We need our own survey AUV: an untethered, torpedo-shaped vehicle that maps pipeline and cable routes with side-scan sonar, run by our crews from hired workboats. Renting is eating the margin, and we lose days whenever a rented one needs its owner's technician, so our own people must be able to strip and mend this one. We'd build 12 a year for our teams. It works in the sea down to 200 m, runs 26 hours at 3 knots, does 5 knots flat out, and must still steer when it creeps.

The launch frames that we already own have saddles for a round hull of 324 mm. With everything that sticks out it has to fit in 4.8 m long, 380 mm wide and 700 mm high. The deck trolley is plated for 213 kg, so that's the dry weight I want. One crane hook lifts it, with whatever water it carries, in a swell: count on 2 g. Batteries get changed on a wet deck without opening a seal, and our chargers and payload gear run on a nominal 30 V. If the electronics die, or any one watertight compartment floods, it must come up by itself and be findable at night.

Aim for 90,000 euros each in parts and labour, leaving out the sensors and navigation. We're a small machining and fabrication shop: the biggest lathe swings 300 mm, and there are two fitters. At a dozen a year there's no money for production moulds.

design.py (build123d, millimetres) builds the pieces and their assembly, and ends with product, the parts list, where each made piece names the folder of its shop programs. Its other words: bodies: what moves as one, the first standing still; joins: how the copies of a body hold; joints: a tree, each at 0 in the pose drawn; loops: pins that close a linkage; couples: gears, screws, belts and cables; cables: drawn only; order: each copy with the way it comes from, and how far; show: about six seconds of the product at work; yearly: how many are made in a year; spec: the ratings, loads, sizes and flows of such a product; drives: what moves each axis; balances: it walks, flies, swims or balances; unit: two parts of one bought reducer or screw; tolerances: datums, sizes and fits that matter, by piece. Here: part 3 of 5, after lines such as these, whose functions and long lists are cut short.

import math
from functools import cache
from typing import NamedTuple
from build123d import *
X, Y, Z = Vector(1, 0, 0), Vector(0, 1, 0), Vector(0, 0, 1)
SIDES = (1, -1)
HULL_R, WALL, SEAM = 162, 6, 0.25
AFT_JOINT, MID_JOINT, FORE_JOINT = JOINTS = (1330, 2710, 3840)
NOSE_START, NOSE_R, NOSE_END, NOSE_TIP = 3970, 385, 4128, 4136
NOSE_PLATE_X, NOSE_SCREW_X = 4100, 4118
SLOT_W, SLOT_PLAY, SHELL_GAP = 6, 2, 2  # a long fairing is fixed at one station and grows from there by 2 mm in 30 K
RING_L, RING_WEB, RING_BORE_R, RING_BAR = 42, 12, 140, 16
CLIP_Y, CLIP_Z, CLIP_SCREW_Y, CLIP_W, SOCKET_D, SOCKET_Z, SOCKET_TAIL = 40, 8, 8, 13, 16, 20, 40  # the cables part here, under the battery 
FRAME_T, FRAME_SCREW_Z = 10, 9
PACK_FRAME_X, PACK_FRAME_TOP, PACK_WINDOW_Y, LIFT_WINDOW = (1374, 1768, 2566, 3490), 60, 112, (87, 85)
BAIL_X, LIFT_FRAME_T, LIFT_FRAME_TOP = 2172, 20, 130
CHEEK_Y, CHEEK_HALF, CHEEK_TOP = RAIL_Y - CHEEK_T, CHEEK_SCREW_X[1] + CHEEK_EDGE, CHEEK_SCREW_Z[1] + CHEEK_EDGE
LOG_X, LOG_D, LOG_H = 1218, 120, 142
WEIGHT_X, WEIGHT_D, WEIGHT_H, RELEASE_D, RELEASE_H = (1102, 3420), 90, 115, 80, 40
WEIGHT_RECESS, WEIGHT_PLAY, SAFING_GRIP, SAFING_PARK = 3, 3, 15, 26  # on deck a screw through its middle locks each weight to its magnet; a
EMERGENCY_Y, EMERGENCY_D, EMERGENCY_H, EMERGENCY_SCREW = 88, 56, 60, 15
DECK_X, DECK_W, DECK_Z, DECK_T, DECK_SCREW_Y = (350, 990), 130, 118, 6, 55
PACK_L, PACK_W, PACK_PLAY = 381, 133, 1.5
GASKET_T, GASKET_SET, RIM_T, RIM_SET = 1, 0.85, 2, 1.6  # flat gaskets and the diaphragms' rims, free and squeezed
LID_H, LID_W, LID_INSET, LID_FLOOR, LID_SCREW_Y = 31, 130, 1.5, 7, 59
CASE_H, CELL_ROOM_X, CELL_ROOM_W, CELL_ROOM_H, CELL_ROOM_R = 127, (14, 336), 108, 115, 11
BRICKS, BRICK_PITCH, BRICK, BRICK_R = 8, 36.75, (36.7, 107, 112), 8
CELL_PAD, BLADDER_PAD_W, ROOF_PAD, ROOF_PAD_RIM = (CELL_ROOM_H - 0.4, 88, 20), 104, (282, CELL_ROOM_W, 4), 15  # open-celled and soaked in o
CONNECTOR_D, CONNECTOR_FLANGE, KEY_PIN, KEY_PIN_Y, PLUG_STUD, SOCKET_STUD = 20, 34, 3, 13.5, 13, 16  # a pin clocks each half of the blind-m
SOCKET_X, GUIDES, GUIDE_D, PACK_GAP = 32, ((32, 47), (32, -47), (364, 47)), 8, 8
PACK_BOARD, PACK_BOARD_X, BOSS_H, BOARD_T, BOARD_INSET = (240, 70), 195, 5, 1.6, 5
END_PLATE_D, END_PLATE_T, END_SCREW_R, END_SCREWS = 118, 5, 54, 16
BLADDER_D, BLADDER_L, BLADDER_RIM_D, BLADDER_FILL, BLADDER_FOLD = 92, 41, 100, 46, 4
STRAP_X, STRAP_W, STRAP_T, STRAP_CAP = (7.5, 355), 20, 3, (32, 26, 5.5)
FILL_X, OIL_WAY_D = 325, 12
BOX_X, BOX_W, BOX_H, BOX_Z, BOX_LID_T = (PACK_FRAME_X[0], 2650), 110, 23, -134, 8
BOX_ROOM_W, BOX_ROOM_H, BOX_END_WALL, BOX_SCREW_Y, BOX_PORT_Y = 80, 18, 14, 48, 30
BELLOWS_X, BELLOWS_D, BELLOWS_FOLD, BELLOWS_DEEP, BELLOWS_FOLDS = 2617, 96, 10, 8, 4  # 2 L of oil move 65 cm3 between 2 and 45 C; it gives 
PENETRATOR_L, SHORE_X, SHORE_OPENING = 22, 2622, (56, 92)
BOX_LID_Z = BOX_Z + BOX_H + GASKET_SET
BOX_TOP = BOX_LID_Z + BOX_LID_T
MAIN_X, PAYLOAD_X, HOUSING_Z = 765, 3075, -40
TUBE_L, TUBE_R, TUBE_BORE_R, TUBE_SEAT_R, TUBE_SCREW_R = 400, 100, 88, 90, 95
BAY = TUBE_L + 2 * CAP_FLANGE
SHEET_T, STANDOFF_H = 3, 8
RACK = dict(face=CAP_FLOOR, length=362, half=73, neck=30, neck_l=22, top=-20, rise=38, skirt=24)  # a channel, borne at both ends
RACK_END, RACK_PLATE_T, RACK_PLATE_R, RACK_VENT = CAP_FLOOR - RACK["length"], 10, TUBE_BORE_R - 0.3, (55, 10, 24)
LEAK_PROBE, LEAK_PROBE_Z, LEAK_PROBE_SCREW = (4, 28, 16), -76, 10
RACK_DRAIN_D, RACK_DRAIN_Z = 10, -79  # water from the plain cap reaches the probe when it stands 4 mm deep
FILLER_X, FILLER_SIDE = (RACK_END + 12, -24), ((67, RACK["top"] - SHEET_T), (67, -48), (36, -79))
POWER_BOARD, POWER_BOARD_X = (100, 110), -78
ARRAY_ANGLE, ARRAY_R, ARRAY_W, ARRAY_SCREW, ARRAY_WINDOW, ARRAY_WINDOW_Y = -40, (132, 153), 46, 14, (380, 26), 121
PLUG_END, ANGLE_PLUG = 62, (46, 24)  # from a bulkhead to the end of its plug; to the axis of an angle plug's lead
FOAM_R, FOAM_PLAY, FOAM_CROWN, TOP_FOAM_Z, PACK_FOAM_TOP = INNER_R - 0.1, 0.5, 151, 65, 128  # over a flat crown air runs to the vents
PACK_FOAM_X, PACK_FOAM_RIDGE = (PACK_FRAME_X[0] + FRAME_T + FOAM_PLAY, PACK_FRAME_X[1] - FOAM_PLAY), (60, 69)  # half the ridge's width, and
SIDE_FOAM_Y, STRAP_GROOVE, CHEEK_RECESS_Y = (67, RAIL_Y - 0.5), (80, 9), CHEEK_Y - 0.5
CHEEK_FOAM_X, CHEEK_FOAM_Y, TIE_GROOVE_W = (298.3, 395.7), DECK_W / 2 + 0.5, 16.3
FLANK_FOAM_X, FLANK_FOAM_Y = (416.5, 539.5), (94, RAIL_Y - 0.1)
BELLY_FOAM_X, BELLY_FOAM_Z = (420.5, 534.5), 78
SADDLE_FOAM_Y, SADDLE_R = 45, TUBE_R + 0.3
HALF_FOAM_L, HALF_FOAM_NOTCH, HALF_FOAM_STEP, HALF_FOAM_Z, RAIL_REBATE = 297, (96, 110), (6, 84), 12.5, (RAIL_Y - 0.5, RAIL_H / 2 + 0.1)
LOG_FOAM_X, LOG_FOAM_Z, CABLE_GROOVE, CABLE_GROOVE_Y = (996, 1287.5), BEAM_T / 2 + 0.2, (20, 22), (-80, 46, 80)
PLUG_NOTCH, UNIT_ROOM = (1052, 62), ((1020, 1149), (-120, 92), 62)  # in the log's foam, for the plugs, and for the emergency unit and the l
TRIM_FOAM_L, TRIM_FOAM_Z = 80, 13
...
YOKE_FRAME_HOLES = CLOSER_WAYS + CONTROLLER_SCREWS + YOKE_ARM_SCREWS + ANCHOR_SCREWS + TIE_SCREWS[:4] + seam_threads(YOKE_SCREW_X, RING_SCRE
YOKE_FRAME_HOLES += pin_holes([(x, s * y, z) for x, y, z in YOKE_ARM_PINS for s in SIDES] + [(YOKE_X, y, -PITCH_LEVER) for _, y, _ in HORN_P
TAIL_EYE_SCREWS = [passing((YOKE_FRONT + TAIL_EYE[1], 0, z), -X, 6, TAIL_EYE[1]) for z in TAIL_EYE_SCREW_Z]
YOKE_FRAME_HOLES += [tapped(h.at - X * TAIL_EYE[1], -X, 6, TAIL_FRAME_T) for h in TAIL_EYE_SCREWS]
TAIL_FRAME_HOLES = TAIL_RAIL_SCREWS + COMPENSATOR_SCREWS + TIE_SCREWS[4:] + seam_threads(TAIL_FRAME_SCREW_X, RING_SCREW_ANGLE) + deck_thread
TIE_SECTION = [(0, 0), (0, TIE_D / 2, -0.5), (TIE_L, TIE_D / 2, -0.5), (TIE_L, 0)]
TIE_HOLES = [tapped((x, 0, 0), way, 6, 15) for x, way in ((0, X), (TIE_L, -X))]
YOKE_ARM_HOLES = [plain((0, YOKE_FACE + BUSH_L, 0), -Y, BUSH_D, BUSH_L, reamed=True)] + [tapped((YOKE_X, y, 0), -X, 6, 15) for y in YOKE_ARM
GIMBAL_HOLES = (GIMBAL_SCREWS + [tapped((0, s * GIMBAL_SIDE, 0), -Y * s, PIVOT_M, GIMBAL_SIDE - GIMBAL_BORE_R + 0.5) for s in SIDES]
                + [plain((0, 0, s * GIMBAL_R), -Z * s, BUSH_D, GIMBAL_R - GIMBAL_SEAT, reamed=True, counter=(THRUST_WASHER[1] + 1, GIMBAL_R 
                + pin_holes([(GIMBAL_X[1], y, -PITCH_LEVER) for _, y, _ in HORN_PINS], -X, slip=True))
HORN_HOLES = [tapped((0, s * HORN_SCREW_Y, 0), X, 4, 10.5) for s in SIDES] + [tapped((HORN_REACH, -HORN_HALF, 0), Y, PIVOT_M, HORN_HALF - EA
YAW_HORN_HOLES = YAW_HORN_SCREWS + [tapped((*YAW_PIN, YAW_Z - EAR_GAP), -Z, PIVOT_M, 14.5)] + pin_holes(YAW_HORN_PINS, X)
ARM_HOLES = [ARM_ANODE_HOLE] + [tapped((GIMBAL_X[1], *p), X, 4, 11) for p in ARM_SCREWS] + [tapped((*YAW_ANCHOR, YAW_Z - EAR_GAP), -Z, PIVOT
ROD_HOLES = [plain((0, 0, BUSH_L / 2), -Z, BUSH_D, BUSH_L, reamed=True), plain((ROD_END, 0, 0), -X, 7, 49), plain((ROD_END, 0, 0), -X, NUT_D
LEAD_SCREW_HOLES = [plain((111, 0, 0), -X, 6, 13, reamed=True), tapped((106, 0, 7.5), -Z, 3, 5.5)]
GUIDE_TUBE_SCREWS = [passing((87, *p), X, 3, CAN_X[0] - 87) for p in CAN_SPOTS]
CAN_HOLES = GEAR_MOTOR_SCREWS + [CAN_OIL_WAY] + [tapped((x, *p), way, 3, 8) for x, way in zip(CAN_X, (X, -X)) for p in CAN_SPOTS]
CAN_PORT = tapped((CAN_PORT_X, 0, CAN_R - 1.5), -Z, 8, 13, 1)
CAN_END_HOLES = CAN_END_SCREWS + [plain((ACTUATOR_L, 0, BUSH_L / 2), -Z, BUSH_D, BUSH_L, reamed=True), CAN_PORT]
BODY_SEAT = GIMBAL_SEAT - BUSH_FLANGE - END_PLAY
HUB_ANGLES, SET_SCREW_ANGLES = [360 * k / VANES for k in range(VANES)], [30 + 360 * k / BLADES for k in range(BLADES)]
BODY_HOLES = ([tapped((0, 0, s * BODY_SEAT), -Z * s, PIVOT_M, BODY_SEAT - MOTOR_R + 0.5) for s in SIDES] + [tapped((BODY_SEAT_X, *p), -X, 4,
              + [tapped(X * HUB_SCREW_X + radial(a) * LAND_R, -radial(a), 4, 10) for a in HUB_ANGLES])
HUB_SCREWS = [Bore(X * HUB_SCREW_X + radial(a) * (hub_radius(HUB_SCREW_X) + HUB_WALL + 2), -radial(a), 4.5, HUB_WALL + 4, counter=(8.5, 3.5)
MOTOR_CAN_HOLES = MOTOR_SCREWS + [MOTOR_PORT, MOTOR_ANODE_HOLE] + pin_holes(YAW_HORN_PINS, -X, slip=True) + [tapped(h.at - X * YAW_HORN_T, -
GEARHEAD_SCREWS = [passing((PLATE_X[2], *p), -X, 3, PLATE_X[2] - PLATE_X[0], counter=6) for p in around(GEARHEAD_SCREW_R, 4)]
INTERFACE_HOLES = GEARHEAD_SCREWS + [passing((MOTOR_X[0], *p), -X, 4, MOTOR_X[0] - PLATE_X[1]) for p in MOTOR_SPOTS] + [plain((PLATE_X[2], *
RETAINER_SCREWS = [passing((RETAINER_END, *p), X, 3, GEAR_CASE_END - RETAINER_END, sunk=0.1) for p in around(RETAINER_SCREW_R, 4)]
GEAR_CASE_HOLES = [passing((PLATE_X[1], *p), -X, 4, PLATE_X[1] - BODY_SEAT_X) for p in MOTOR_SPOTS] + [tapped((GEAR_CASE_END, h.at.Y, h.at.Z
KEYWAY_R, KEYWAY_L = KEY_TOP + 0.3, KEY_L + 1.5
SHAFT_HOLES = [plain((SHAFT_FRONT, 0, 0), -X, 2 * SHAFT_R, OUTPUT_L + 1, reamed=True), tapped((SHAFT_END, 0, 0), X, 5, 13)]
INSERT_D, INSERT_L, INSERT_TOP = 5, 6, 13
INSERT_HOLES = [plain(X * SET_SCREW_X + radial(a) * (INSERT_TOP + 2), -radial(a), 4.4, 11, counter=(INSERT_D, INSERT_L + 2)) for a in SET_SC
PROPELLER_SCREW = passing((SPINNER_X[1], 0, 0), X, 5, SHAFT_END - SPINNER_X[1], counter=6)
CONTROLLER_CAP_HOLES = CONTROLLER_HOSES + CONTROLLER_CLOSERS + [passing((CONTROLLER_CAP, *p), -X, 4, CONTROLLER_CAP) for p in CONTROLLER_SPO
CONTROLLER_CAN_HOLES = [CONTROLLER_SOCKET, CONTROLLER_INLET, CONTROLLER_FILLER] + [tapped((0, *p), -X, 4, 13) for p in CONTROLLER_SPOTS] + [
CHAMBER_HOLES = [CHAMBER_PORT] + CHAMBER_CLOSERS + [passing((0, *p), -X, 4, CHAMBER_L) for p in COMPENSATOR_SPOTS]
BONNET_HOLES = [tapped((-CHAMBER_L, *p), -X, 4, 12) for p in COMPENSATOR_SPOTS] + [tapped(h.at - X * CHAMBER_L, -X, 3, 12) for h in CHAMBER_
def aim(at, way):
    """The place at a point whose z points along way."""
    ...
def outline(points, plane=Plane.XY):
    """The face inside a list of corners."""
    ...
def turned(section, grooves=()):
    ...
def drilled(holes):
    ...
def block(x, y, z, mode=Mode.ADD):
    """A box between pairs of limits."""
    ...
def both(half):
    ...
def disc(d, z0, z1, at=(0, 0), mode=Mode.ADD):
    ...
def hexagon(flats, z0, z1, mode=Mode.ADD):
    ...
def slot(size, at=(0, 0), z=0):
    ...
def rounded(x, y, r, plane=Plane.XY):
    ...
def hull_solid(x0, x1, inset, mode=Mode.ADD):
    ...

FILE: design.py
def make_emergency_unit():
    with BuildPart() as unit:
        disc(EMERGENCY_D, -EMERGENCY_H, 0)
        chamfer(unit.edges().group_by(Axis.Z)[0], 3)
        for s in SIDES:
            disc(6, -12, 0, (s * EMERGENCY_SCREW, 0), Mode.SUBTRACT)
    return unit.part


def make_sonar_array():
    with BuildPart() as array:
        with BuildSketch(Plane.YZ):
            with Locations(Pos(*ARRAY_CABLE) * Rot(0, 0, ARRAY_ANGLE)):
                Rectangle(ARRAY_R[1] - ARRAY_R[0], ARRAY_W)
        extrude(amount=BAY / 2, both=True)
        with BuildPart():
            extrude(slot(ARRAY_WINDOW, (0, ARRAY_WINDOW_Y)), -HULL_R)
            revolve(rounded(both(BAY / 2), (ARRAY_R[1] - 4, HULL_R - 0.3), 0.5), Axis.X, mode=Mode.INTERSECT)
        drilled([plain(p + X * s * BAY / 2, -X * s, 5, 12) for p in ARRAY_SPOTS for s in SIDES])
    return array.part


# ---- Foam, drawn flat face down
def foam_segment(x0, x1, floor, top=HULL_R):
    hull_solid(x0, x1, HULL_R - FOAM_R)
    block((x0, x1), both(HULL_R), (floor, top), Mode.INTERSECT)


def rebates(half, top):
    for s in SIDES:
        block((0, NOSE_TIP), (s * half, s * HULL_R), (0, top), Mode.SUBTRACT)


def pack_foam_steps():
    """Beside the ridge, under the cover's vents, and at its end, under the bail's foot."""
    (x0, x1), (half, short) = PACK_FOAM_X, PACK_FOAM_RIDGE
    return [rounded((x0 - 20, x1 + 20), sorted((s * half, s * 100)), 11) for s in SIDES] + [rounded((x1 - short, x1 + 20), both(half + 20), 11)]


def pack_foam_notches():
    """Under its two corners at the lifting frame, for the cheeks' tops."""
    end = PACK_FOAM_X[1]
    return [rounded((end - 30, end + 20), sorted((s * CHEEK_RECESS_Y, s * HULL_R)), 11) for s in SIDES]


def make_pack_foam():
    with BuildPart() as foam:
        foam_segment(*PACK_FOAM_X, TOP_FOAM_Z, FOAM_CROWN)
        for step in pack_foam_steps():
            extrude(step.moved(Pos(0, 0, PACK_FOAM_TOP)), HULL_R, dir=Z, mode=Mode.SUBTRACT)
        for notch in pack_foam_notches():
            extrude(notch, CHEEK_TOP + FOAM_PLAY, dir=Z, mode=Mode.SUBTRACT)
        block((0, NOSE_TIP), both(STRAP_GROOVE[0] / 2), (0, TOP_FOAM_Z + STRAP_GROOVE[1]), Mode.SUBTRACT)
    return foam.part


def cheek_recesses():
    """One at each end, so that the block fits on either side of the lifting frame."""
    reach = CHEEK_HALF - LIFT_FRAME_T / 2
    return [rounded(sorted((x - s * 20, x + s * reach)), both(CHEEK_TOP + 35), 11) for x, s in zip(PACK_FOAM_X, SIDES)]


def make_side_foam():
    with BuildPart() as foam:
        foam_segment(*PACK_FOAM_X, *SIDE_FOAM_Y)
        for recess in cheek_recesses():
            extrude(recess.moved(Pos(0, 0, CHEEK_RECESS_Y)), HULL_R, dir=Z, mode=Mode.SUBTRACT)
        block((0, NOSE_TIP), (TOP_FOAM_Z - 0.2, HULL_R), both(HULL_R), Mode.SUBTRACT)
    return foam.part


def make_deck_foam():
    with BuildPart() as foam:
        foam_segment(MAIN_X - BAY / 2 + FOAM_PLAY, MAIN_X + BAY / 2 - FOAM_PLAY, HOUSING_Z + TUBE_R + 0.1, DECK_Z - 0.3)
    return foam.part

def make_saddle_foam():
    """Lies round one flank of the main housing."""
    x0, x1 = MAIN_X - BAY / 2 + FOAM_PLAY, MAIN_X + BAY / 2 - FOAM_PLAY
    with BuildPart() as foam:
        foam_segment(x0, x1, SADDLE_FOAM_Y, SIDE_FOAM_Y[1])
        block((x0, x1), (HOUSING_Z + TUBE_R - 0.2, HULL_R), both(HULL_R), Mode.SUBTRACT)
        extrude(slot((2 * SADDLE_R,) * 2, (HOUSING_Z, 0)).moved(Location(Plane.YZ.offset(x0))), x1 - x0, dir=X, mode=Mode.SUBTRACT)
    return foam.part


TIE_GROOVES, TIE_GROOVE_TOP = [(z - TIE_GROOVE_W / 2, z + TIE_GROOVE_W / 2) for _, z in TIES[:2]], TIES[0][0] + TIE_D / 2 + 0.1


def make_cheek_foam():
    """Lies on the tie rods, between the screws' heads of the two tail frames."""
    with BuildPart() as foam:
        foam_segment(*CHEEK_FOAM_X, CHEEK_FOAM_Y)
        for sides in TIE_GROOVES:
            block((0, NOSE_TIP), sides, (0, TIE_GROOVE_TOP), Mode.SUBTRACT)
    return foam.part


def make_flank_foam():
    """Bonded to a rail beside the tail controller."""
    with BuildPart() as foam:
        foam_segment(*FLANK_FOAM_X, *FLANK_FOAM_Y)
    return foam.part


def make_belly_foam():
    """Bonded between the two flank blocks, under the hoses and plugs."""
    with BuildPart() as foam:
        foam_segment(*BELLY_FOAM_X, BELLY_FOAM_Z, FOAM_CROWN - 2)
        block(BELLY_FOAM_X, both(FLANK_FOAM_Y[0]), (0, HULL_R), Mode.INTERSECT)
    return foam.part


def make_payload_foam():
    with BuildPart() as foam:
        foam_segment(PAYLOAD_X - BAY / 2 + FOAM_PLAY, PAYLOAD_X + BAY / 2 - FOAM_PLAY, HOUSING_Z + TUBE_R + 0.1)
    return foam.part


HALF_FOAM_X = HOUSING_FRAME_X[1] + FRAME_T + FOAM_PLAY
FORE_BAY_X = PACK_FRAME_X[3] + FRAME_T + FOAM_PLAY
TRIM_FOAM_X = {"battery cover": [PACK_FRAME_X[2] + FRAME_T + SHELL_GAP],
               "payload cover": [HOUSING_FRAME_X[2] - 8 - TRIM_FOAM_L] + [PACK_FRAME_X[3] - SHELL_GAP - TRIM_FOAM_L - k * (TRIM_FOAM_L + FOAM_PLAY) for k in range(2)],
               "payload tray": [PACK_FRAME_X[3] + FRAME_T + SHELL_GAP + k * (TRIM_FOAM_L + FOAM_PLAY) for k in range(3)]}


def bay_notch():
    """For the plugs' cables, and a shallow step for the heads of the housing's screws."""
    (length, width), (step, half) = HALF_FOAM_NOTCH, HALF_FOAM_STEP
    side = [(HALF_FOAM_X - 30, half, 11), (HALF_FOAM_X + step, half, 11), (HALF_FOAM_X + step, width / 2), (HALF_FOAM_X + length, width / 2, 15)]
    return outline(side + [(p[0], -p[1], *p[2:]) for p in reversed(side)])


def liner_window():
    return rounded((LINER_WINDOW[0], LINER_X[1] + 30), LINER_WINDOW[1:], 12)


def make_bay_foam():
    with BuildPart() as foam:
        foam_segment(HALF_FOAM_X, HALF_FOAM_X + HALF_FOAM_L, HALF_FOAM_Z)
        rebates(*RAIL_REBATE)
        extrude(bay_notch(), HULL_R, dir=Z, mode=Mode.SUBTRACT)  # cable way
    return foam.part


def make_trim_foam():
    """A slice that is bonded into a fairing, and comes off with it."""
    with BuildPart() as foam:
        foam_segment(MID_JOINT, MID_JOINT + TRIM_FOAM_L, TRIM_FOAM_Z, FOAM_CROWN)
        rebates(*RAIL_REBATE)
    return foam.part


def make_nose_foam():
    with BuildPart() as foam:
        foam_segment(FORE_JOINT + RING_L + FOAM_PLAY, NOSE_PLATE_X - FOAM_PLAY, NOSE_FOAM_Y)
        rebates(*NOSE_REBATE)  # the two halves meet under the eye's beam
    return foam.part


def log_wells():
    """For the log, and for the weight with the plugs' notch behind it."""
    (end, half), x, r = PLUG_NOTCH, WEIGHT_X[0], WEIGHT_D / 2 + WEIGHT_PLAY
    side = [(LOG_FOAM_X[0] - 30, half, 11), (end, half, 11), (end, r), (x, r)]
    return slot((LOG_D + 2,) * 2, (LOG_X, 0)), outline([*side, r, (x + r, 0), r, *((p[0], -p[1], *p[2:]) for p in reversed(side))])


def unit_room():
    return rounded(*UNIT_ROOM[:2], 11)


def make_log_foam():
    """Fills the belly round the Doppler log and the tail's drop weight."""
    with BuildPart() as foam:
        foam_segment(*LOG_FOAM_X, LOG_FOAM_Z)
        rebates(*RAIL_REBATE)
        for well in log_wells():
            extrude(well, HULL_R, dir=Z, mode=Mode.SUBTRACT)
        extrude(unit_room(), LOG_FOAM_Z + UNIT_ROOM[2], dir=Z, mode=Mode.SUBTRACT)
        for y in CABLE_GROOVE_Y:
            block((0, NOSE_TIP), (y - CABLE_GROOVE[0] / 2, y + CABLE_GROOVE[0] / 2), (0, LOG_FOAM_Z + CABLE_GROOVE[1]), Mode.SUBTRACT)
    return foam.part


def make_tail_liner():
    with BuildPart() as liner:
        foam_segment(*LINER_X, LINER_Z)
        revolve(outline([(LINER_X[0], 0), *zip(LINER_X, LINER_BORE_R), (LINER_X[1], 0)]), Axis.X, mode=Mode.SUBTRACT)
        extrude(liner_window(), HULL_R, dir=Z, mode=Mode.SUBTRACT)  # room for the yaw actuator's hose
    return liner.part


# ---- Battery pack
def lid_outline(z=0):
    return rounded((LID_INSET, PACK_L - LID_INSET), both(LID_W / 2), 5, Plane.XY.offset(z))


def make_pack_case():
    with BuildPart() as case:
        extrude(rounded((0, PACK_L), both(PACK_W / 2), 4), CASE_H, dir=Z)
        extrude(rounded(CELL_ROOM_X, both(CELL_ROOM_W / 2), CELL_ROOM_R), CELL_ROOM_H, dir=Z, mode=Mode.SUBTRACT)
        with Locations(aim((END_PLATE_X, 0, CASE_H / 2), X)):
            disc(END_PLATE_D, 0, END_PLATE_T, mode=Mode.SUBTRACT)
            disc(BLADDER_RIM_D + 0.4, -RIM_SET, 0, mode=Mode.SUBTRACT)
            disc(BLADDER_D, -BLADDER_L, 0, mode=Mode.SUBTRACT)
        drilled(CASE_HOLES)
    return case.part


def make_pack_lid():
    with BuildPart() as lid:
        extrude(lid_outline(), LID_H, dir=Z)
        extrude(outline(LID_ROOM, Plane.XY.offset(LID_FLOOR)), LID_H, dir=Z, mode=Mode.SUBTRACT)
        for x, y in PACK_BOARD_SPOTS:
            disc(8, LID_FLOOR, LID_FLOOR + BOSS_H, (x, y))
        drilled(LID_HOLES)
    return lid.part


def make_pack_gasket():
    with BuildPart() as gasket:
        extrude(rounded((0, PACK_L), both(PACK_W / 2), 4), GASKET_T, dir=Z)
        extrude(outline(LID_ROOM), GASKET_T, dir=Z, mode=Mode.SUBTRACT)
        drilled([passing((*p, 0), Z, 4, GASKET_T) for p in LID_SPOTS])
    return gasket.part


def make_bladder_plate():
    with BuildPart() as plate:
        turned(END_PLATE_SECTION)
        drilled(END_PLATE_SCREWS)
    return plate.part


def make_bladder():
    """A top hat that rolls in its bore. As filled, its crown stands back from the fold."""
    r, rim, crown, fold = BLADDER_D / 2 - 0.5, BLADDER_RIM_D / 2, -BLADDER_FILL, -BLADDER_FILL - BLADDER_FOLD
    with BuildPart() as bladder:
        turned([(0, rim), (-RIM_T, rim), (-RIM_T, r), (fold, r, 1.9), (fold, r - 4, 1.9), (crown - 1, r - 4, 0.5), (crown - 1, 0),
                (crown, 0), (crown, r - 3, 1.5), (fold + 1, r - 3, 0.9), (fold + 1, r - 1, 0.9), (0, r - 1)])
    return bladder.part


def make_cell_brick():
    with BuildPart() as brick:
        extrude(rounded(both(BRICK[0] / 2), both(BRICK[1] / 2), BRICK_R), BRICK[2], dir=Z)
        for s in SIDES:
            disc(9, -4, 0, (0, s * 14))
    return brick.part


def make_cell_pad():
    with BuildPart() as pad:
        extrude(rounded(both(CELL_PAD[0] / 2), both(CELL_PAD[1] / 2), 2), CELL_PAD[2], dir=Z)
    return pad.part


def make_bladder_pad():
    """A frame, so that the bladder has room; its corners give in the case's round ones."""
    height, _, t = CELL_PAD
    with BuildPart() as pad:
        extrude(rounded(both(height / 2), both(BLADDER_PAD_W / 2), 2), t, dir=Z)
        disc(BLADDER_D, 0, t, (CELL_ROOM_H / 2 - CASE_H / 2, 0), Mode.SUBTRACT)
        block((height / 4, height), both(OIL_WAY_D / 2), (0, t), Mode.SUBTRACT)  # the oil's way from the bladder to the lid
    return pad.part


def make_roof_pad():
    """Keeps the bricks down on the lid's ledge, whatever their height; gas passes through it to the valve."""
    length, width, t = ROOF_PAD
    with BuildPart() as pad:
        extrude(rounded(both(length / 2), both(width / 2), 4), t, dir=Z)
        extrude(rounded(both(length / 2 - ROOF_PAD_RIM), both(width / 2 - ROOF_PAD_RIM), 4), t, dir=Z, mode=Mode.SUBTRACT)
    return pad.part


def make_strap_handle():
    """It lies flat, and slides out of its caps into an arch when it is pulled."""
    length, width, height = STRAP_CAP
    with BuildPart() as handle:
        block(STRAP_X, both(STRAP_W / 2), (height - STRAP_T - 1, height - 1))
        for x, s in zip(STRAP_X, SIDES):
            extrude(rounded(sorted((x - s * STRAP_X[0], x + s * (length - STRAP_X[0]))), both(width / 2), 4), height, dir=Z)
        drilled([passing((x, 0, 0), Z, 5, height) for x in STRAP_X])
    return handle.part


def board(size):
    with BuildPart() as card:
        Box(*size, BOARD_T, align=(Align.CENTER, Align.CENTER, Align.MIN))
        with Locations(*corners(size, BOARD_INSET)):
            Hole(1.6)
    return card.part


def make_pack_board():
    return board(PACK_BOARD)


def make_power_board():
    return board(POWER_BOARD)


def make_tail_board():
    return board(TAIL_BOARD)


def keyed_stud(length, side):
    disc(CONNECTOR_FLANGE, 0, PACK_GAP / 2)
    disc(CONNECTOR_D, -length, 0)
    disc(KEY_PIN, -KEY_PIN, 0, (0, side * KEY_PIN_Y))


def make_lock_ring():
    with BuildPart() as ring:
        disc(CONNECTOR_D + 8, 0, 4)
        disc(CONNECTOR_D, 0, 4, mode=Mode.SUBTRACT)
        block(both(CONNECTOR_D), both(1.5), (2.5, 4), Mode.SUBTRACT)
    return ring.part


def make_pack_socket():
    with BuildPart() as socket:
        keyed_stud(SOCKET_STUD, -1)
        disc(12.2, -12, PACK_GAP / 2, mode=Mode.SUBTRACT)
    return socket.part


def make_pack_plug():
    with BuildPart() as plug:
        keyed_stud(PLUG_STUD, 1)
        disc(12, 0, PACK_GAP + 10)
        chamfer(plug.edges().group_by(Axis.Z)[-1], 1.5)
    return plug.part


def box_room(z):
    return rounded((BOX_X[0] + BOX_END_WALL, BOX_X[1] - BOX_END_WALL), both(BOX_ROOM_W / 2), 7, Plane.XY.offset(z))


def make_junction_box():
    with BuildPart() as box:
        block(BOX_X, both(BOX_W / 2), (BOX_Z, BOX_Z + BOX_H))
        extrude(box_room(BOX_Z + BOX_H - BOX_ROOM_H), BOX_ROOM_H, dir=Z, mode=Mode.SUBTRACT)
        drilled(BOX_HOLES)
    return box.part


BELLOWS_TOP = 7 + BELLOWS_FOLDS * BELLOWS_FOLD + 10


def make_bellows():
    """Gives and takes the junction box's oil as depth and warmth change; its spring is left out"""
    folds = [(BELLOWS_D / 2 - BELLOWS_DEEP * (1 - k % 2), 7 + k * BELLOWS_FOLD / 2) for k in range(2 * BELLOWS_FOLDS + 1)]
    with BuildPart() as bellows:
        disc(12, -BOX_LID_T, 0)
        hexagon(17, 0, 5.5)
        revolve(outline([(0, 5.5), (folds[0][0], 5.5), *folds, (folds[0][0], BELLOWS_TOP, -1), (0, BELLOWS_TOP)], Plane.XZ), Axis.Z)
        revolve(outline([(0, -BOX_LID_T), (3, -BOX_LID_T), (3, 7), *((r - 1.5, z) for r, z in folds), (6, folds[-1][1]), (6, BELLOWS_TOP), (0, BELLOWS_TOP)], Plane.XZ), Axis.Z, mode=Mode.SUBTRACT)
    return bellows.part


def potted_unit(size):
    with BuildPart() as unit:
        extrude(rounded(both(size[0] / 2), both(size[1] / 2), 2), size[2], dir=Z)
    return unit.part


def make_junction_gasket():
    with BuildPart() as gasket:
        block(BOX_X, both(BOX_W / 2), (0, GASKET_T))
        extrude(box_room(0), GASKET_T, dir=Z, mode=Mode.SUBTRACT)
        drilled([passing((*p, 0), Z, 5, GASKET_T) for p in BOX_BOLT_SPOTS + BOX_SCREW_SPOTS])
    return gasket.part


def make_junction_lid():
    with BuildPart() as lid:
        block(BOX_X, both(BOX_W / 2), (BOX_LID_Z, BOX_TOP))
        drilled(BOX_LID_HOLES)
    return lid.part


def lathe_piece(section, grooves=(), holes=()):
    with BuildPart() as piece:
        turned(section, grooves)
        if holes:
            drilled(holes)
    return piece.part


def make_guide_pin():
    return lathe_piece(GUIDE_PIN_SECTION)


# ---- Dry housings
def make_housing_tube():
    return lathe_piece(TUBE_SECTION, holes=TUBE_HOLES)


def make_housing_cap():
    return lathe_piece(CAP_SECTION, CAP_GROOVES, CAP_HOLES)


def tray_piece(holes, face, length, half, neck, neck_l, top, rise, skirt=0):
    """A shelf with one flange bent up against an end cap; with a skirt, its sides and its far end are bent down."""
    t, end = SHEET_T, face - length
    far = [(end + t, top - t, t), (end + t, top - skirt), (end, top - skirt), (end, top, 2 * t)] if skirt else [(end, top - t), (end, top)]
    with BuildPart() as tray:
        extrude(outline([(face - t, top, t), (face - t, top + rise), (face, top + rise), (face, top - t, 2 * t), *far], Plane.XZ), neck, both=True)
        if skirt:
            side = [(half, top, 2 * t), (half, top - skirt), (half - t, top - skirt), (half - t, top - t, t)]
            extrude(outline(side + [(-p[0], *p[1:]) for p in reversed(side)], Plane.YZ.offset(end + 2 * t)), length - neck_l - 2 * t, dir=X)
        else:
            extrude(rounded((end, face - neck_l), both(half), 4, Plane.XY.offset(top)), t, dir=-Z)
        drilled(holes)
    return tray.part


def make_rack():
    return tray_piece(RACK_HOLES, **RACK)


def make_rack_plate():
    return lathe_piece(RACK_PLATE_SECTION, RACK_PLATE_GROOVES, RACK_PLATE_HOLES)


def make_housing_foam():
    """Takes up the idle room under the rack, so that a flooded housing holds less; leaks run along the gutter below it."""
    with BuildPart() as filler:
        extrude(outline(FILLER_OUTLINE, Plane.YZ.offset(FILLER_X[0])), FILLER_X[1] - FILLER_X[0], dir=X)
        drilled(FILLER_HOLES)
    return filler.part


def make_rack_socket():
    with BuildPart() as socket:
        disc(20, -RACK_PLATE_T - 2, 0)
        hexagon(23, 0, 2)
        disc(16, 2, 10)
    return socket.part


def make_rack_plug():
    with BuildPart() as plug:
        revolve(outline([(0, 10), (8, 10), (8, 3), (12, 3), (12, 17, 2), (0, 17)], Plane.XZ), Axis.Z)
    return plug.part


def make_leak_probe():
    with BuildPart() as probe:
        Box(*LEAK_PROBE, align=(Align.MIN, Align.CENTER, Align.CENTER))
        block((0, LEAK_PROBE[0]), both(RACK_DRAIN_D / 2), (-LEAK_PROBE[2], RACK_DRAIN_Z + RACK_DRAIN_D / 2 - LEAK_PROBE_Z), Mode.SUBTRACT)  # a contact on each side of the drain
        drilled(PROBE_SCREWS)
    return probe.part


def electronics_unit(size, inset, m):
    with BuildPart() as unit:
        extrude(rounded(both(size[0] / 2), both(size[1] / 2), 4), size[2], dir=Z)
        chamfer(unit.edges().group_by(Axis.Z)[-1], 2)
        for p in corners(size, inset):
            disc(m, 0, 8, p, Mode.SUBTRACT)
    return unit.part


def make_bulkhead_connector():
    with BuildPart() as connector:
        disc(12, -10, 0)
        hexagon(19, 0, 8)
        disc(16, 8, 26)
    return connector.part


def make_cable_plug():
    with BuildPart() as plug:
        revolve(outline([(0, 26), (8, 26), (8, 12), (10.5, 12), (10.5, 38, -1), (7.5, 38), (7.5, 48), (5, PLUG_END), (0, PLUG_END)], Plane.XZ), Axis.Z)
    return plug.part


def make_angle_plug():
    with BuildPart() as plug:
        revolve(outline([(0, 26), (8, 26), (8, 12), (10.5, 12), (10.5, 38, -1), (8, 38), (8, ANGLE_PLUG[0] + 8, 4), (0, ANGLE_PLUG[0] + 8)], Plane.XZ), Axis.Z)
        with Locations(aim((0, 0, ANGLE_PLUG[0]), Y)):
            disc(12, 0, ANGLE_PLUG[1])
    return plug.part


def port_stud(height):
    disc(12, -10, 0)
    hexagon(17, 0, height)


def make_port_plug():
    with BuildPart() as plug:
        port_stud(6)
    return plug.part


def make_relief_valve():
    with BuildPart() as valve:
        port_stud(4)
        disc(14, 4, 7)
    return valve.part


def make_fill_valve():
    with BuildPart() as valve:
        port_stud(6)
        disc(11, 6, 12)
        disc(15, 12, 22)
    return valve.part


def make_penetrator():
    with BuildPart() as penetrator:
        port_stud(7)
        revolve(outline([(0, 7), (8, 7), (5, PENETRATOR_L), (0, PENETRATOR_L)], Plane.XZ), Axis.Z)
    return penetrator.part


def make_blanking_cap():
    with BuildPart() as cap:
        revolve(outline([(0, 26), (8, 26), (8, 12), (10.5, 12), (10.5, 33, -1), (0, 33)], Plane.XZ), Axis.Z)
    return cap.part


def make_joint_socket():
    with BuildPart() as socket:
        revolve(outline([(0, -SOCKET_TAIL), (5, -SOCKET_TAIL), (SOCKET_D / 2, -24), (SOCKET_D / 2, 26), (0, 26)], Plane.XZ), Axis.Z)
    return socket.part


CLIP_AT = (RING_WEB + SOCKET_D / 2 + 1, CLIP_Y)


def make_socket_clip():
    with BuildPart() as clip:
        disc(SOCKET_D + 2, *both(CLIP_W / 2), CLIP_AT)
        block((RING_WEB, RING_WEB + 2), (CLIP_SCREW_Y - 6, CLIP_Y), both(CLIP_W / 2))
        disc(SOCKET_D, *both(CLIP_W / 2), CLIP_AT, Mode.SUBTRACT)
        drilled([passing((RING_WEB + 2, CLIP_SCREW_Y, 0), -X, 5, 2)])
    return clip.part


# ---- Yoke and gimbal
def tail_frame_piece(x, windows, holes, top=HULL_R):
    with BuildPart() as frame:
        turned([(x, 0), (x, hull_radius(x, WALL) - 0.1), (x + TAIL_FRAME_T, hull_radius(x + TAIL_FRAME_T, WALL) - 0.1), (x + TAIL_FRAME_T, 0)])
        block((x, x + TAIL_FRAME_T), both(HULL_R), (top, 2 * HULL_R), Mode.SUBTRACT)
        with BuildSketch(Plane.YZ.offset(x)):
            for y, z, d in windows:
                with Locations((y, z)):
                    Circle(d / 2)
        extrude(amount=TAIL_FRAME_T, mode=Mode.SUBTRACT)
        drilled(holes)
    return frame.part


def make_yoke_frame():
    return tail_frame_piece(YOKE_X, [(0, CONTROLLER_Z, 86), (0, -100, 50), *((s * 72, -8, 40) for s in SIDES), *((s * 55, -85, 46) for s in SIDES)], YOKE_FRAME_HOLES)


def make_tail_eye():
    """Its hole is rounded, so that it doesn't chafe the line."""
    (width, t), (low, top), plane = TAIL_EYE, TAIL_EYE_Z, Plane.YZ.offset(YOKE_FRONT)
    with BuildPart() as eye:
        extrude(outline([(-width / 2, low, -3), (width / 2, low, -3), (width / 2, top, 14), (-width / 2, top, 14)], plane), t, dir=X)
        extrude(slot((TAIL_EYE_D,) * 2, (0, top - width / 2)).moved(Location(plane)), t, dir=X, mode=Mode.SUBTRACT)
        fillet(eye.edges().filter_by(GeomType.CIRCLE).group_by(SortBy.RADIUS)[0], 2)
        drilled(TAIL_EYE_SCREWS)
    return eye.part


def make_tail_frame():
    return tail_frame_piece(TAIL_FRAME_X, [(0, CONTROLLER_Z, 2 * CONTROLLER_R + 0.6), (0, COMPENSATOR_Z, 50), *((s * 95, 0, 64) for s in SIDES), *((s * 75, -92, 44) for s in SIDES)], TAIL_FRAME_HOLES, DECK_Z)


def make_tie_rod():
    return lathe_piece(TIE_SECTION, holes=TIE_HOLES)


def make_yoke_arm():
    with BuildPart() as arm:
        extrude(outline(YOKE_ARM_OUTLINE), YOKE_ARM_T / 2, both=True)
        drilled(YOKE_ARM_HOLES)
    return arm.part


def make_gimbal_ring():
    with BuildPart() as ring:
        turned(GIMBAL_SECTION)
        block(GIMBAL_X, both(GIMBAL_SIDE), both(GIMBAL_R + 1), Mode.INTERSECT)
        with BuildSketch(Plane.YZ) as bore:
            Circle(GIMBAL_BORE_R)
            Rectangle(2 * GIMBAL_R, 2 * GIMBAL_SEAT, mode=Mode.INTERSECT)
            fillet(bore.vertices().filter_by(lambda v: abs(v.Y) > 1), 10)
        extrude(amount=GIMBAL_R, both=True, mode=Mode.SUBTRACT)
        drilled(GIMBAL_HOLES)
    return ring.part


def make_pitch_bracket():
    with BuildPart() as bracket:
        extrude(outline(HORN_OUTLINE), HORN_T / 2, both=True)
        drilled(HORN_HOLES)
    return bracket.part


def make_yaw_bracket():
    with BuildPart() as bracket:
        extrude(outline(YAW_HORN_OUTLINE, Plane.YZ.offset(MOTOR_X[1])), YAW_HORN_T, dir=X)
        drilled(YAW_HORN_HOLES)
    return bracket.part


def make_support_arm():
    with BuildPart() as arm:
        extrude(outline(ARM_OUTLINE, Plane.XZ.offset(-ARM_Y)), ARM_T / 2, both=True)
        drilled(ARM_HOLES)
    return arm.part


# ---- Steering actuator
def eye_flats(x0, x1):
    for s in SIDES:
        block((x0, x1), both(CAN_R), (s * BUSH_L / 2, s * CAN_R), Mode.SUBTRACT)


def make_actuator_rod():
    with BuildPart() as rod:
        turned(ROD_SECTION)
        eye_flats(*ROD_EYE_X)
        drilled(ROD_HOLES)
    return rod.part


def make_lead_screw():
    return lathe_piece(SCREW_SECTION, SCREW_GROOVES, LEAD_SCREW_HOLES)


def make_lead_nut():
    return lathe_piece(ring_section(ROD_END - NUT_L, ROD_END, SCREW_D / 2, NUT_D / 2 - 0.015))

def make_guide_tube():
    return lathe_piece(GUIDE_TUBE_SECTION, GUIDE_TUBE_GROOVES, GUIDE_TUBE_SCREWS)


def make_actuator_can():
    return lathe_piece(CAN_SECTION, holes=CAN_HOLES)


def make_actuator_end():
    with BuildPart() as end:
        turned(CAN_END_SECTION, CAN_END_GROOVES)
        eye_flats(CAN_END_X, ACTUATOR_L + 8)
        block((CAN_X[1], CAN_END_X), both(CAN_R), (CAN_PORT.at.Z, CAN_R + 1), Mode.SUBTRACT)  # seat of the hose elbow
        drilled(CAN_END_HOLES)
    return end.part


def make_gear_motor():
    with BuildPart() as motor:
        turned([(-2, 3.05), (-2, 8), (0, 8), (0, 14), (27, 14, -0.5), (27, 13.5), (65, 13.5), (65, 12), (77, 12, -1), (77, 0), (6, 0), (6, 3.05)])
        drilled([plain((0, *p), X, 3, 6) for p in around(GEAR_MOTOR_SCREW_R, 4)])
    return motor.part


def make_gear_motor_shaft():
    with BuildPart() as shaft:
        turned([(-16, 0), (-16, 2.99, -0.4), (5.9, 2.99), (5.9, 0)])
        block((-16, -4), both(3), (2.5, 3), Mode.SUBTRACT)
    return shaft.part


def lip_seal(d, outer, width, squeeze):
    """A U-section seal whose open side faces +x."""
    r, o = d / 2, outer / 2
    return lathe_piece([(0, r + 0.6), (0, o, -0.3), (width, o), (width, o - 1.2), (0.35 * width, o - 1.4), (0.35 * width, r + 1.6), (width, r + 1.4), (width, r + 0.5), (0.75 * width, r - squeeze)])


# ---- Thruster
def make_pivot_body():
    with BuildPart() as body:
        turned(BODY_SECTION)
        for s in SIDES:
            block(both(BODY_FRONT + 2), both(BODY_R), (s * BODY_SEAT, s * GIMBAL_R), Mode.SUBTRACT)
        drilled(BODY_HOLES)
    return body.part


def make_motor_housing():
    return lathe_piece(MOTOR_CAN_SECTION, holes=MOTOR_CAN_HOLES)


def make_interface_plate():
    return lathe_piece(INTERFACE_SECTION, INTERFACE_GROOVES, INTERFACE_HOLES)


def make_rotor_shaft():
    with BuildPart() as shaft:
        turned(ROTOR_SHAFT_SECTION)
        block(ROTOR_FLAT_X, both(3), (ROTOR_FLAT, 3), Mode.SUBTRACT)
    return shaft.part


def make_gear_housing():
    return lathe_piece(GEAR_CASE_SECTION, holes=GEAR_CASE_HOLES)


def make_seal_retainer():
    return lathe_piece(RETAINER_SECTION, RETAINER_GROOVES, RETAINER_SCREWS)


def make_propeller_shaft():
    with BuildPart() as shaft:
        turned(SHAFT_SECTION, SHAFT_GROOVES)
        for a in SET_SCREW_ANGLES:
            with Locations(Rot(a, 0, 0)):
                block((SHAFT_END, SHAFT_END + SHAFT_FLAT[0]), (SHAFT_FLAT[1], SHAFT_R + 1), both(SHAFT_R), Mode.SUBTRACT)
        drilled(SHAFT_HOLES)
        extrude(slot((KEYWAY_R + KEY_W, KEY_W), (KEYWAY_R / 2, 0)).moved(Location(Plane.YZ.offset(SHAFT_FRONT))), KEYWAY_L, dir=-X, mode=Mode.SUBTRACT)
    return shaft.part


def make_stator():
    coil, core = STATOR_R - 1.8, STATOR_BORE_R + 1.2
    with BuildPart() as stator:
        turned([(0, STATOR_BORE_R), (0, core), (-WINDING, core, -1), (-WINDING, coil, -1), (0, coil), (0, STATOR_R), (STACK, STATOR_R), (STACK, coil), (STACK + WINDING + 2, coil, -1), (STACK + WINDING + 2, core, -1), (STACK, core), (STACK, STATOR_BORE_R)])
        for k in range(18):  # slot mouths
            with Locations(Rot(20 * k, 0, 0)):
                block((0, STACK), (STATOR_BORE_R - 1, STATOR_BORE_R + 1), both(0.6), Mode.SUBTRACT)
    return stator.part


def ring_section(x0, x1, r0, r1):
    return [(x0, r0), (x0, r1), (x1, r1), (x1, r0)]


def make_rotor():
    return lathe_piece(ring_section(*ROTOR_X, ROTOR_BORE_R, STATOR_BORE_R - AIR_GAP))


GEARHEAD_MID, GEARHEAD_COLLAR = -40, (9, 4)


def make_gearhead_case():
    r, length = GEARHEAD_COLLAR[0] + 0.1, GEARHEAD_COLLAR[1] + 0.1
    room = [(GEARHEAD_MID - length, 6.1), (GEARHEAD_MID - length, r), (GEARHEAD_MID + length, r), (GEARHEAD_MID + length, 6.1)]
    section = [(PLATE_X[0] + 2, 6.1), (PLATE_X[0] + 2, 13), (PLATE_X[0], 13), (PLATE_X[0], GEARHEAD_R), (GEARHEAD_END, GEARHEAD_R, -1), (GEARHEAD_END, 6.1), *room]
    return lathe_piece(section, holes=[plain((PLATE_X[0], h.at.Y, h.at.Z), -X, 3, 8) for h in GEARHEAD_SCREWS])


def gearhead_collar(s):
    r, length = GEARHEAD_COLLAR
    return [(GEARHEAD_MID + s * 0.25, 0), (GEARHEAD_MID + s * 0.25, r), (GEARHEAD_MID + s * length, r), (GEARHEAD_MID + s * length, 6.05)]


def make_gearhead_input():
    with BuildPart() as pinion:
        turned([*gearhead_collar(1), (PLATE_X[0] + 2, 6.05), (PLATE_X[0] + 2, 3.015), (-31, 3.015), (-31, 0)])
        block((-31, ROTOR_FLAT_X[1] - 1), both(3), (ROTOR_FLAT + 0.02, 3.5))
    return pinion.part


def make_gearhead_output():
    r, end = SHAFT_R - 0.01, SHAFT_FRONT - OUTPUT_L
    with BuildPart() as output:
        turned([*gearhead_collar(-1), (GEARHEAD_END, 6.05), (GEARHEAD_END, r), (end, r, -0.4), (end, 0)])
        block((SHAFT_FRONT - 0.5 - KEY_L, SHAFT_FRONT - 0.5), (0, KEY_TOP), both(KEY_W / 2 - 0.01))
    return output.part


def blade_section(r, x, chord, t, angle):
    """A lens across the radius r, turned by angle from the shaft's direction."""
    with BuildSketch(Plane((x, 0, r), x_dir=(*polar(1, angle), 0), z_dir=Z)) as sketch:
        with BuildLine():
            for s in SIDES:
                ThreePointArc((-chord / 2, s * EDGE_T / 2), (0, s * t / 2), (chord / 2, s * EDGE_T / 2))
                Line((s * chord / 2, -EDGE_T / 2), (s * chord / 2, EDGE_T / 2))
        make_face()
    return sketch.sketch


def make_duct():
    with BuildPart() as duct:
        turned(DUCT_SECTION)
        turned([(HUB_X[0], 0), *((x, r + HUB_WALL) for x, r in zip(HUB_X, HUB_R)), (HUB_X[1], 0)])
        vane = loft([blade_section(*row) for row in VANE_ROWS], mode=Mode.PRIVATE)
        add([vane.rotate(Axis.X, a + 180 / VANES) for a in HUB_ANGLES])
        revolve(outline([(HUB_X[0], 0), *((x, r + 0.05) for x, r in zip(HUB_X, HUB_R)), (HUB_X[1], 0)]), Axis.X, mode=Mode.SUBTRACT)
        drilled(HUB_SCREWS)
    return duct.part


def make_propeller():
    (front, tip), boss, bore = SPINNER_X, RETAINER_END - 3, SHAFT_R + PRINT_PLAY
    with BuildPart() as propeller:
        turned([(front, 0), (front, SPINNER_R[0], -0.5), (tip, SPINNER_R[1], 2), (tip, 0)])
        blade = loft([blade_section(r, BLADE_X, chord, t, math.degrees(math.atan2(2 * math.pi * r, BLADE_PITCH))) for r, chord, t in BLADE_ROWS], mode=Mode.PRIVATE)
        add([blade.rotate(Axis.X, 360 * k / BLADES) for k in range(BLADES)])
        revolve(outline([(front, 0), (front, SPINNER_R[0] - 4), (front - 20, SPINNER_R[0] - 9.5, 3), (front - 20, 11, 3), (boss, 11), (boss, 0)]), Axis.X, mode=Mode.SUBTRACT)
        revolve(outline([(boss, 0), (boss, bore + 0.5), (boss - 0.5, bore), (SHAFT_END, bore), (SHAFT_END, 0)]), Axis.X, mode=Mode.SUBTRACT)
        for a in SET_SCREW_ANGLES:  # flats carry the torque; the set screws take up the play
            with Locations(Rot(a, 0, 0)):
                block((SHAFT_END, SHAFT_END + SHAFT_FLAT[0] - 1), (SHAFT_FLAT[1] + PRINT_PLAY, bore + 0.5), both(bore - 1))
        drilled(INSERT_HOLES + [PROPELLER_SCREW])
    return propeller.part


# ---- Tail controller and compensator
def make_controller_can():
    return lathe_piece(CONTROLLER_CAN_SECTION, holes=CONTROLLER_CAN_HOLES)


def make_controller_cap():
    return lathe_piece(CONTROLLER_CAP_SECTION, CONTROLLER_GROOVES, CONTROLLER_CAP_HOLES)


def make_controller_tray():
    return tray_piece(TRAY_HOLES, **TRAY)


def make_oil_chamber():
    return lathe_piece(CHAMBER_SECTION, holes=CHAMBER_HOLES)


def make_spring_bonnet():
    return lathe_piece(BONNET_SECTION, holes=BONNET_HOLES)


def make_compensator_piston():
    return lathe_piece(PISTON_SECTION)


def make_compensator_spring():
    with BuildPart() as spring:
        disc(SPRING_D, 0, SPRING_L)
        disc(SPRING_D - 2 * SPRING_WIRE, 0, SPRING_L, mode=Mode.SUBTRACT)
    return spring.part


def make_diaphragm():
    rim, fold, t = DIAPHRAGM_X, -CHAMBER_L - 10, 0.7
    return lathe_piece([(rim, DIAPHRAGM_RIM_R), (rim + RIM_T, DIAPHRAGM_RIM_R), (rim + RIM_T, CYLINDER_R - t), (fold + t, CYLINDER_R - t, 0.6), (fold + t, PISTON_R + t, 0.6), (PISTON_X + t, PISTON_R + t, 2 + t), (PISTON_X + t, 0),
                        (PISTON_X, 0), (PISTON_X, PISTON_R, 2), (fold, PISTON_R, 1.3), (fold, CYLINDER_R, 1.3), (rim, CYLINDER_R)])


HOSE_D, SMALL_HOSE_D, HOSE_END, ELBOW_RISE, ELBOW_END = 8, 6, 24, 9, 16  # hoses have walls of 1
HOSE_PLUG_END, OIL_BORE = 44, 5
WIRE_SLEEVE, CORES = (4, 5, 12), {HOSE_D: (3, 2, 1.17), SMALL_HOSE_D: (2, 1.4, 0.72)}  # a hose's power cores: count, diameter, spread


def make_hose_fitting():
    with BuildPart() as fitting:
        disc(10, -8, 0)
        hexagon(14, 0, 6)
        disc(HOSE_D + 5, 6, HOSE_END)
        disc(6, -8, HOSE_END, mode=Mode.SUBTRACT)
        disc(HOSE_D + 0.2, 10, HOSE_END, mode=Mode.SUBTRACT)
    return fitting.part


def make_hose_socket():
    """Its pins ring an oil passage, whose valve the plug holds open; pins and valve are left out"""
    with BuildPart() as socket:
        disc(12, -10, 0)
        hexagon(19, 0, 8)
        disc(16, 8, 26)
        disc(OIL_BORE, -10, 26, mode=Mode.SUBTRACT)
    return socket.part


def hose_plug(hose):
    with BuildPart() as plug:
        revolve(outline([(OIL_BORE / 2, 26), (8, 26), (8, 12), (10.5, 12), (10.5, 34, -1), (hose / 2 + 2.5, 34), (hose / 2 + 2.5, HOSE_PLUG_END), (hose / 2 + 0.1, HOSE_PLUG_END), (hose / 2 + 0.1, 30), (OIL_BORE / 2, 30)], Plane.XZ), Axis.Z)
    return plug.part


def make_hose_elbow():
    with BuildPart() as elbow:
        disc(8, -7, 0)
        disc(12, 0, ELBOW_RISE + 5)
        with Locations(aim((0, 0, ELBOW_RISE), Y)):
            disc(SMALL_HOSE_D + 3.6, 0, ELBOW_END)
            disc(SMALL_HOSE_D + 0.2, 0, ELBOW_END, mode=Mode.SUBTRACT)
        disc(WIRE_SLEEVE[1], -7, ELBOW_RISE + 2.5, mode=Mode.SUBTRACT)
    return elbow.part


def make_wire_sleeve():
    """Keeps the wires off the thread under the elbow."""
    with BuildPart() as sleeve:
        disc(WIRE_SLEEVE[1], -WIRE_SLEEVE[2], 0)
        disc(WIRE_SLEEVE[0], -WIRE_SLEEVE[2], 0, mode=Mode.SUBTRACT)
    return sleeve.part


# ---- Standard parts
@cache
def screw(kind, m, length):
    _, _, head, key = METRIC[m]
    top, tip = {"cap": m, "sunk": 0, "button": 0.55 * m, "set": 0}[kind], [(m / 2, -length, -0.1 * m), (0, -length)]
    heads = {"cap": [(head / 2, m, -0.1 * m), (head / 2, 0), (m / 2, 0)], "sunk": [(1.12 * m, 0), (m / 2, -0.62 * m)], "set": [(m / 2, 0)],
             "button": [(0.45 * m, top), 1.1 * m, (0.95 * m, 0.08 * m), (0.95 * m, 0), (m / 2, 0)]}
    with BuildPart() as fastener:
        revolve(outline([(0, top), *heads[kind], *tip], Plane.XZ), Axis.Z)
        hexagon({"cap": key, "set": m / 2}.get(kind, 0.62 * m), top - 0.42 * m, top, Mode.SUBTRACT)
    return fastener.part


def make_shoulder_screw():
    with BuildPart() as pivot:
        disc(PIVOT_M, -PIVOT_THREAD, 0)
        disc(PIVOT_D - PIVOT_PLAY, 0, SHOULDER_L)
        disc(13, SHOULDER_L, SHOULDER_L + 5.5)
        hexagon(4, SHOULDER_L + 2.2, SHOULDER_L + 5.5, Mode.SUBTRACT)
    return pivot.part


FLANGED_BUSH_BORE = PIVOT_D  # shaft diameter
FLANGED_BUSH_OD = BUSH_D  # housing bore
FLANGED_BUSH_L = BUSH_L + BUSH_FLANGE  # length in all, flange included
FLANGED_BUSH_FLANGE = 15  # flange diameter
FLANGED_BUSH_T = BUSH_FLANGE  # flange thickness
FLANGED_BUSH_CH = 0.5  # length of the lead-in outside


def make_flanged_bush_bush():
    with BuildPart() as bush:
        with Locations((0, 0, FLANGED_BUSH_T - FLANGED_BUSH_L)):
            Cylinder(FLANGED_BUSH_OD / 2, FLANGED_BUSH_L, align=(Align.CENTER, Align.CENTER, Align.MIN))
        chamfer(bush.edges().filter_by(GeomType.CIRCLE).sort_by(Axis.Z)[0], FLANGED_BUSH_CH, FLANGED_BUSH_CH * math.tan(math.radians(30)), reference=bush.faces().filter_by(GeomType.CYLINDER)[0])
        Cylinder(FLANGED_BUSH_FLANGE / 2, FLANGED_BUSH_T, align=(Align.CENTER, Align.CENTER, Align.MIN))
        Cylinder(FLANGED_BUSH_BORE / 2, 3 * FLANGED_BUSH_L, mode=Mode.SUBTRACT)
        rims = bush.edges().filter_by(GeomType.CIRCLE)
        chamfer(rims.group_by(Axis.Z)[-1].sort_by(SortBy.RADIUS)[0], 0.3 * FLANGED_BUSH_T)
        fillet(rims.group_by(Axis.Z)[-1].sort_by(SortBy.RADIUS)[-1], 0.2 * FLANGED_BUSH_T)
    return bush.part


def make_lock_nut():
    with BuildPart() as nut:
        hexagon(10, 0, 5.2)
        disc(9.4, 5.2, 7)
        disc(6, 0, 7, mode=Mode.SUBTRACT)
    return nut.part


def make_standoff():
    with BuildPart() as post:
        hexagon(5.5, 0, STANDOFF_H)
        disc(3, -6, 0)
        disc(3, STANDOFF_H - 6, STANDOFF_H, mode=Mode.SUBTRACT)
    return post.part


def plain_washer(bore, outside, t):
    with BuildPart() as washer:
        disc(outside, 0, t)
        disc(bore, 0, t, mode=Mode.SUBTRACT)
    return washer.part


def make_insert():
    with BuildPart() as insert:
        disc(INSERT_D, -INSERT_L, 0)
        disc(4, -INSERT_L, 0, mode=Mode.SUBTRACT)
    return insert.part


def dowel(d, length):
    with BuildPart() as pin:
        disc(d, 0, length)
        chamfer(pin.edges().filter_by(GeomType.CIRCLE), d / 10)
    return pin.part


def make_wave_washer():
    outer, inner, t = WAVE_WASHER
    wave = (PRELOAD_GAP - t) / 2
    rims = [Edge.make_spline([(*polar(d / 2, a), wave + polar(wave, 3 * a)[0]) for a in range(0, 360, 10)], periodic=True) for d in (inner, outer)]
    with BuildPart() as washer:
        extrude(Face.make_surface_from_curves(*rims), t, dir=Z)
    return washer.part


def make_circlip():
    with BuildPart() as clip:
        disc(15.6, 0, 1)
        disc(11.5, 0, 1, mode=Mode.SUBTRACT)
        block((0, 9), both(1), (0, 1), Mode.SUBTRACT)
    return clip.part


def o_ring(groove, cord):
    with BuildPart() as ring:
        Torus(groove[2] + cord / 2, cord / 2)
    return ring.part


def bearing_ring(name, which):
    bore, outside, width, inner = BEARINGS[name]
    with BuildPart() as ring:
        disc(inner if which == "inner" else outside, 0, width)
        disc(bore if which == "inner" else inner + 0.6, 0, width, mode=Mode.SUBTRACT)
        chamfer(ring.edges().filter_by(GeomType.CIRCLE).group_by(SortBy.RADIUS)[0 if which == "inner" else -1], 0.3)
    return ring.part


# ---- Where everything sits, and in which order it goes together
AFLOAT = Pos(0, 0, HULL_R)
HERE, ABOUT, OVER = Location(), Rot(0, 0, 180), Rot(180, 0, 0)
SCREWS = {
    "Fairing screw": ("sunk", 5, 16), "Rail screw": ("sunk", 5, 35), "Ring screw": ("cap", 8, 50), "Tail bolt": ("cap", 8, 25), "Frame screw": ("cap", 6, 25), "Sensor screw": ("cap", 6, 20),
    "Eye beam screw": ("sunk", 6, 25), "Nose screw": ("cap", 6, 30), "Trim screw": ("cap", 6, 35), "Bail bolt": ("cap", 10, 30), "Band bolt": ("cap", 6, 70),
    "Deck screw": ("sunk", 5, 16), "Fitting screw": ("cap", 4, 10), "Mast screw": ("cap", 6, 16), "Lid screw": ("cap", 4, 30), "Bladder screw": ("sunk", 3, 12),
    "Strap screw": ("button", 5, 16), "Board screw": ("cap", 3, 6), "Junction screw": ("cap", 5, 20), "Junction bolt": ("cap", 5, 40), "Cap screw": ("cap", 5, 25),
    "Housing screw": ("cap", 5, 35), "Array screw": ("cap", 5, 20), "Tray screw": ("cap", 4, 10), "Drive screw": ("cap", 3, 8), "Controller screw": ("cap", 4, 30),
    "Bracket screw": ("cap", 4, 20), "Gimbal screw": ("cap", 4, 35), "Compensator screw": ("cap", 4, 50), "Guide tube screw": ("cap", 3, 12), "Actuator end screw": ("cap", 3, 20),
    "Gear motor screw": ("sunk", 3, 20), "Duct screw": ("button", 4, 12), "Motor screw": ("cap", 4, 70), "Gearhead screw": ("cap", 3, 16), "Retainer screw": ("sunk", 3, 12),
    "Anode screw": ("cap", 6, 30), "Small anode screw": ("cap", 4, 16), "Keel screw": ("button", 5, 16), "Clip screw": ("button", 5, 12), "Rack plate screw": ("cap", 4, 16),
    "Can screw": ("sunk", 3, 20), "Bonnet screw": ("sunk", 3, 40), "Probe screw": ("cap", 3, 12),
    "Cheek screw": ("sunk", 8, 25), "Cheek rail screw": ("sunk", 8, 20), "Safing screw": ("button", 8, 25), "Long trim screw": ("cap", 6, 90), "Tail eye screw": ("cap", 6, 20),
    "Lead screw set screw": ("set", 3, 5), "Propeller set screw": ("set", 4, 8), "Propeller screw": ("cap", 5, 16)}
ON_FLANGE = Pos(0, 0, BUSH_FLANGE) * OVER
WITH_PLAY = Pos(0, 0, END_PLAY) * ON_FLANGE
RED, DARK, GREY, AMBER, BLUE = "red plastic", "black plastic", "grey plastic", "amber plastic", "blue plastic"
PLACES, ORDER, JOINS, CABLES = {}, [], [], []
BODIES = {"hull": []}


def numbers(v):
    return [round(c, 4) for c in Vector(v)]


def seat(hole):
    """Where a screw's head, or a fitting's shoulder, bears in a hole."""
    m = next((m for m, row in METRIC.items() if row[1] == hole.d), 0)
    sunk = hole.sink / 2 - 1.12 * m if hole.sink else hole.counter[1] if hole.counter else 0
    return aim(hole.at + hole.along * sunk, -hole.along)


class Bench:
    """A sub-assembly with a frame of its own: it notes each copy's place, link and step."""

    def __init__(self, name=None, frame=HERE, body="hull"):
        self.name, self.frame, self.body, self.steps = name, AFLOAT * frame, body, []

    def point(self, at):
        return (self.frame * Pos(Vector(at))).position

    def way(self, way):
        return numbers((self.point(way) - self.point((0, 0, 0))).normalized())

    def copy(self, piece, place=HERE, body=None):
        PLACES.setdefault(piece, []).append(self.frame * place)
        name = f"{piece}-{len(PLACES[piece])}"
        BODIES.setdefault(body or self.body, []).append(name)
        return name

    def step(self, names, way=None, travel=0, **how):
        self.steps.append({"put": names, **({"from": self.way(way), "travel": travel} if way else {}), **how})

    def put(self, piece, place=HERE, way=None, travel=0, body=None, **how):
        names = [self.copy(piece, p, body) for p in (place if isinstance(place, list) else [place])]
        self.step(names, way, travel, **how)
        return names if isinstance(place, list) else names[0]

    def screws(self, piece, seats, place=HERE, body=None, travel=30):
        """Each goes in along its own axis."""
        by_way = {}
        for p in (place * (seat(s) if isinstance(s, Bore) else s) for s in seats):
            by_way.setdefault(tuple(numbers((p * Pos(Z)).position - p.position)), []).append(p)
        return [name for way, places in by_way.items() for name in self.put(piece, places, way, SCREWS[piece][2] + 5 if piece in SCREWS else travel, body)]

    def o_rings(self, piece, grooves, place=HERE):
        self.put(piece, [place * aim((x + width / 2, 0, 0), X) for x, width, _ in grooves], in_place="opened")

    def bearing(self, name, x, way, travel, turning):
        rings = [self.copy(f"Bearing {name} outer ring", aim((x, 0, 0), X)), self.copy(f"Bearing {name} inner ring", aim((x, 0, 0), X), turning)]
        self.step(rings, way, travel)
        return rings

    def take(self, other, way=None, travel=0, **how):
        ORDER.append({"group": other.name, "steps": other.steps})
        self.step(["@" + other.name], way, travel, **how)

    def cable(self, d, *points, colour="black rubber"):
        """Points are (place, heading), or (place, heading, link)."""
        CABLES.append({"d": d, "finish": colour, "through": [[p[2] if len(p) > 2 else self.body, numbers(self.point(p[0])), self.way(p[1])] for p in points]})


def join(how, first, *others):
    JOINS.extend([first, other, how] for other in others)


def doweled(piece, pins, along, place=HERE, body="hull"):
    """A bracket with its two dowels; gives the bench and the bracket's name."""
    bench = Bench(f"{piece.lower()} {len(PLACES.get(piece, [])) + 1}", place, body)
    name = bench.put(piece)
    join("press", name, *bench.screws("Locating pin", [aim(Vector(at) + along * PIN_L / 2, -along) for at in pins], travel=PIN_L))
    return bench, name
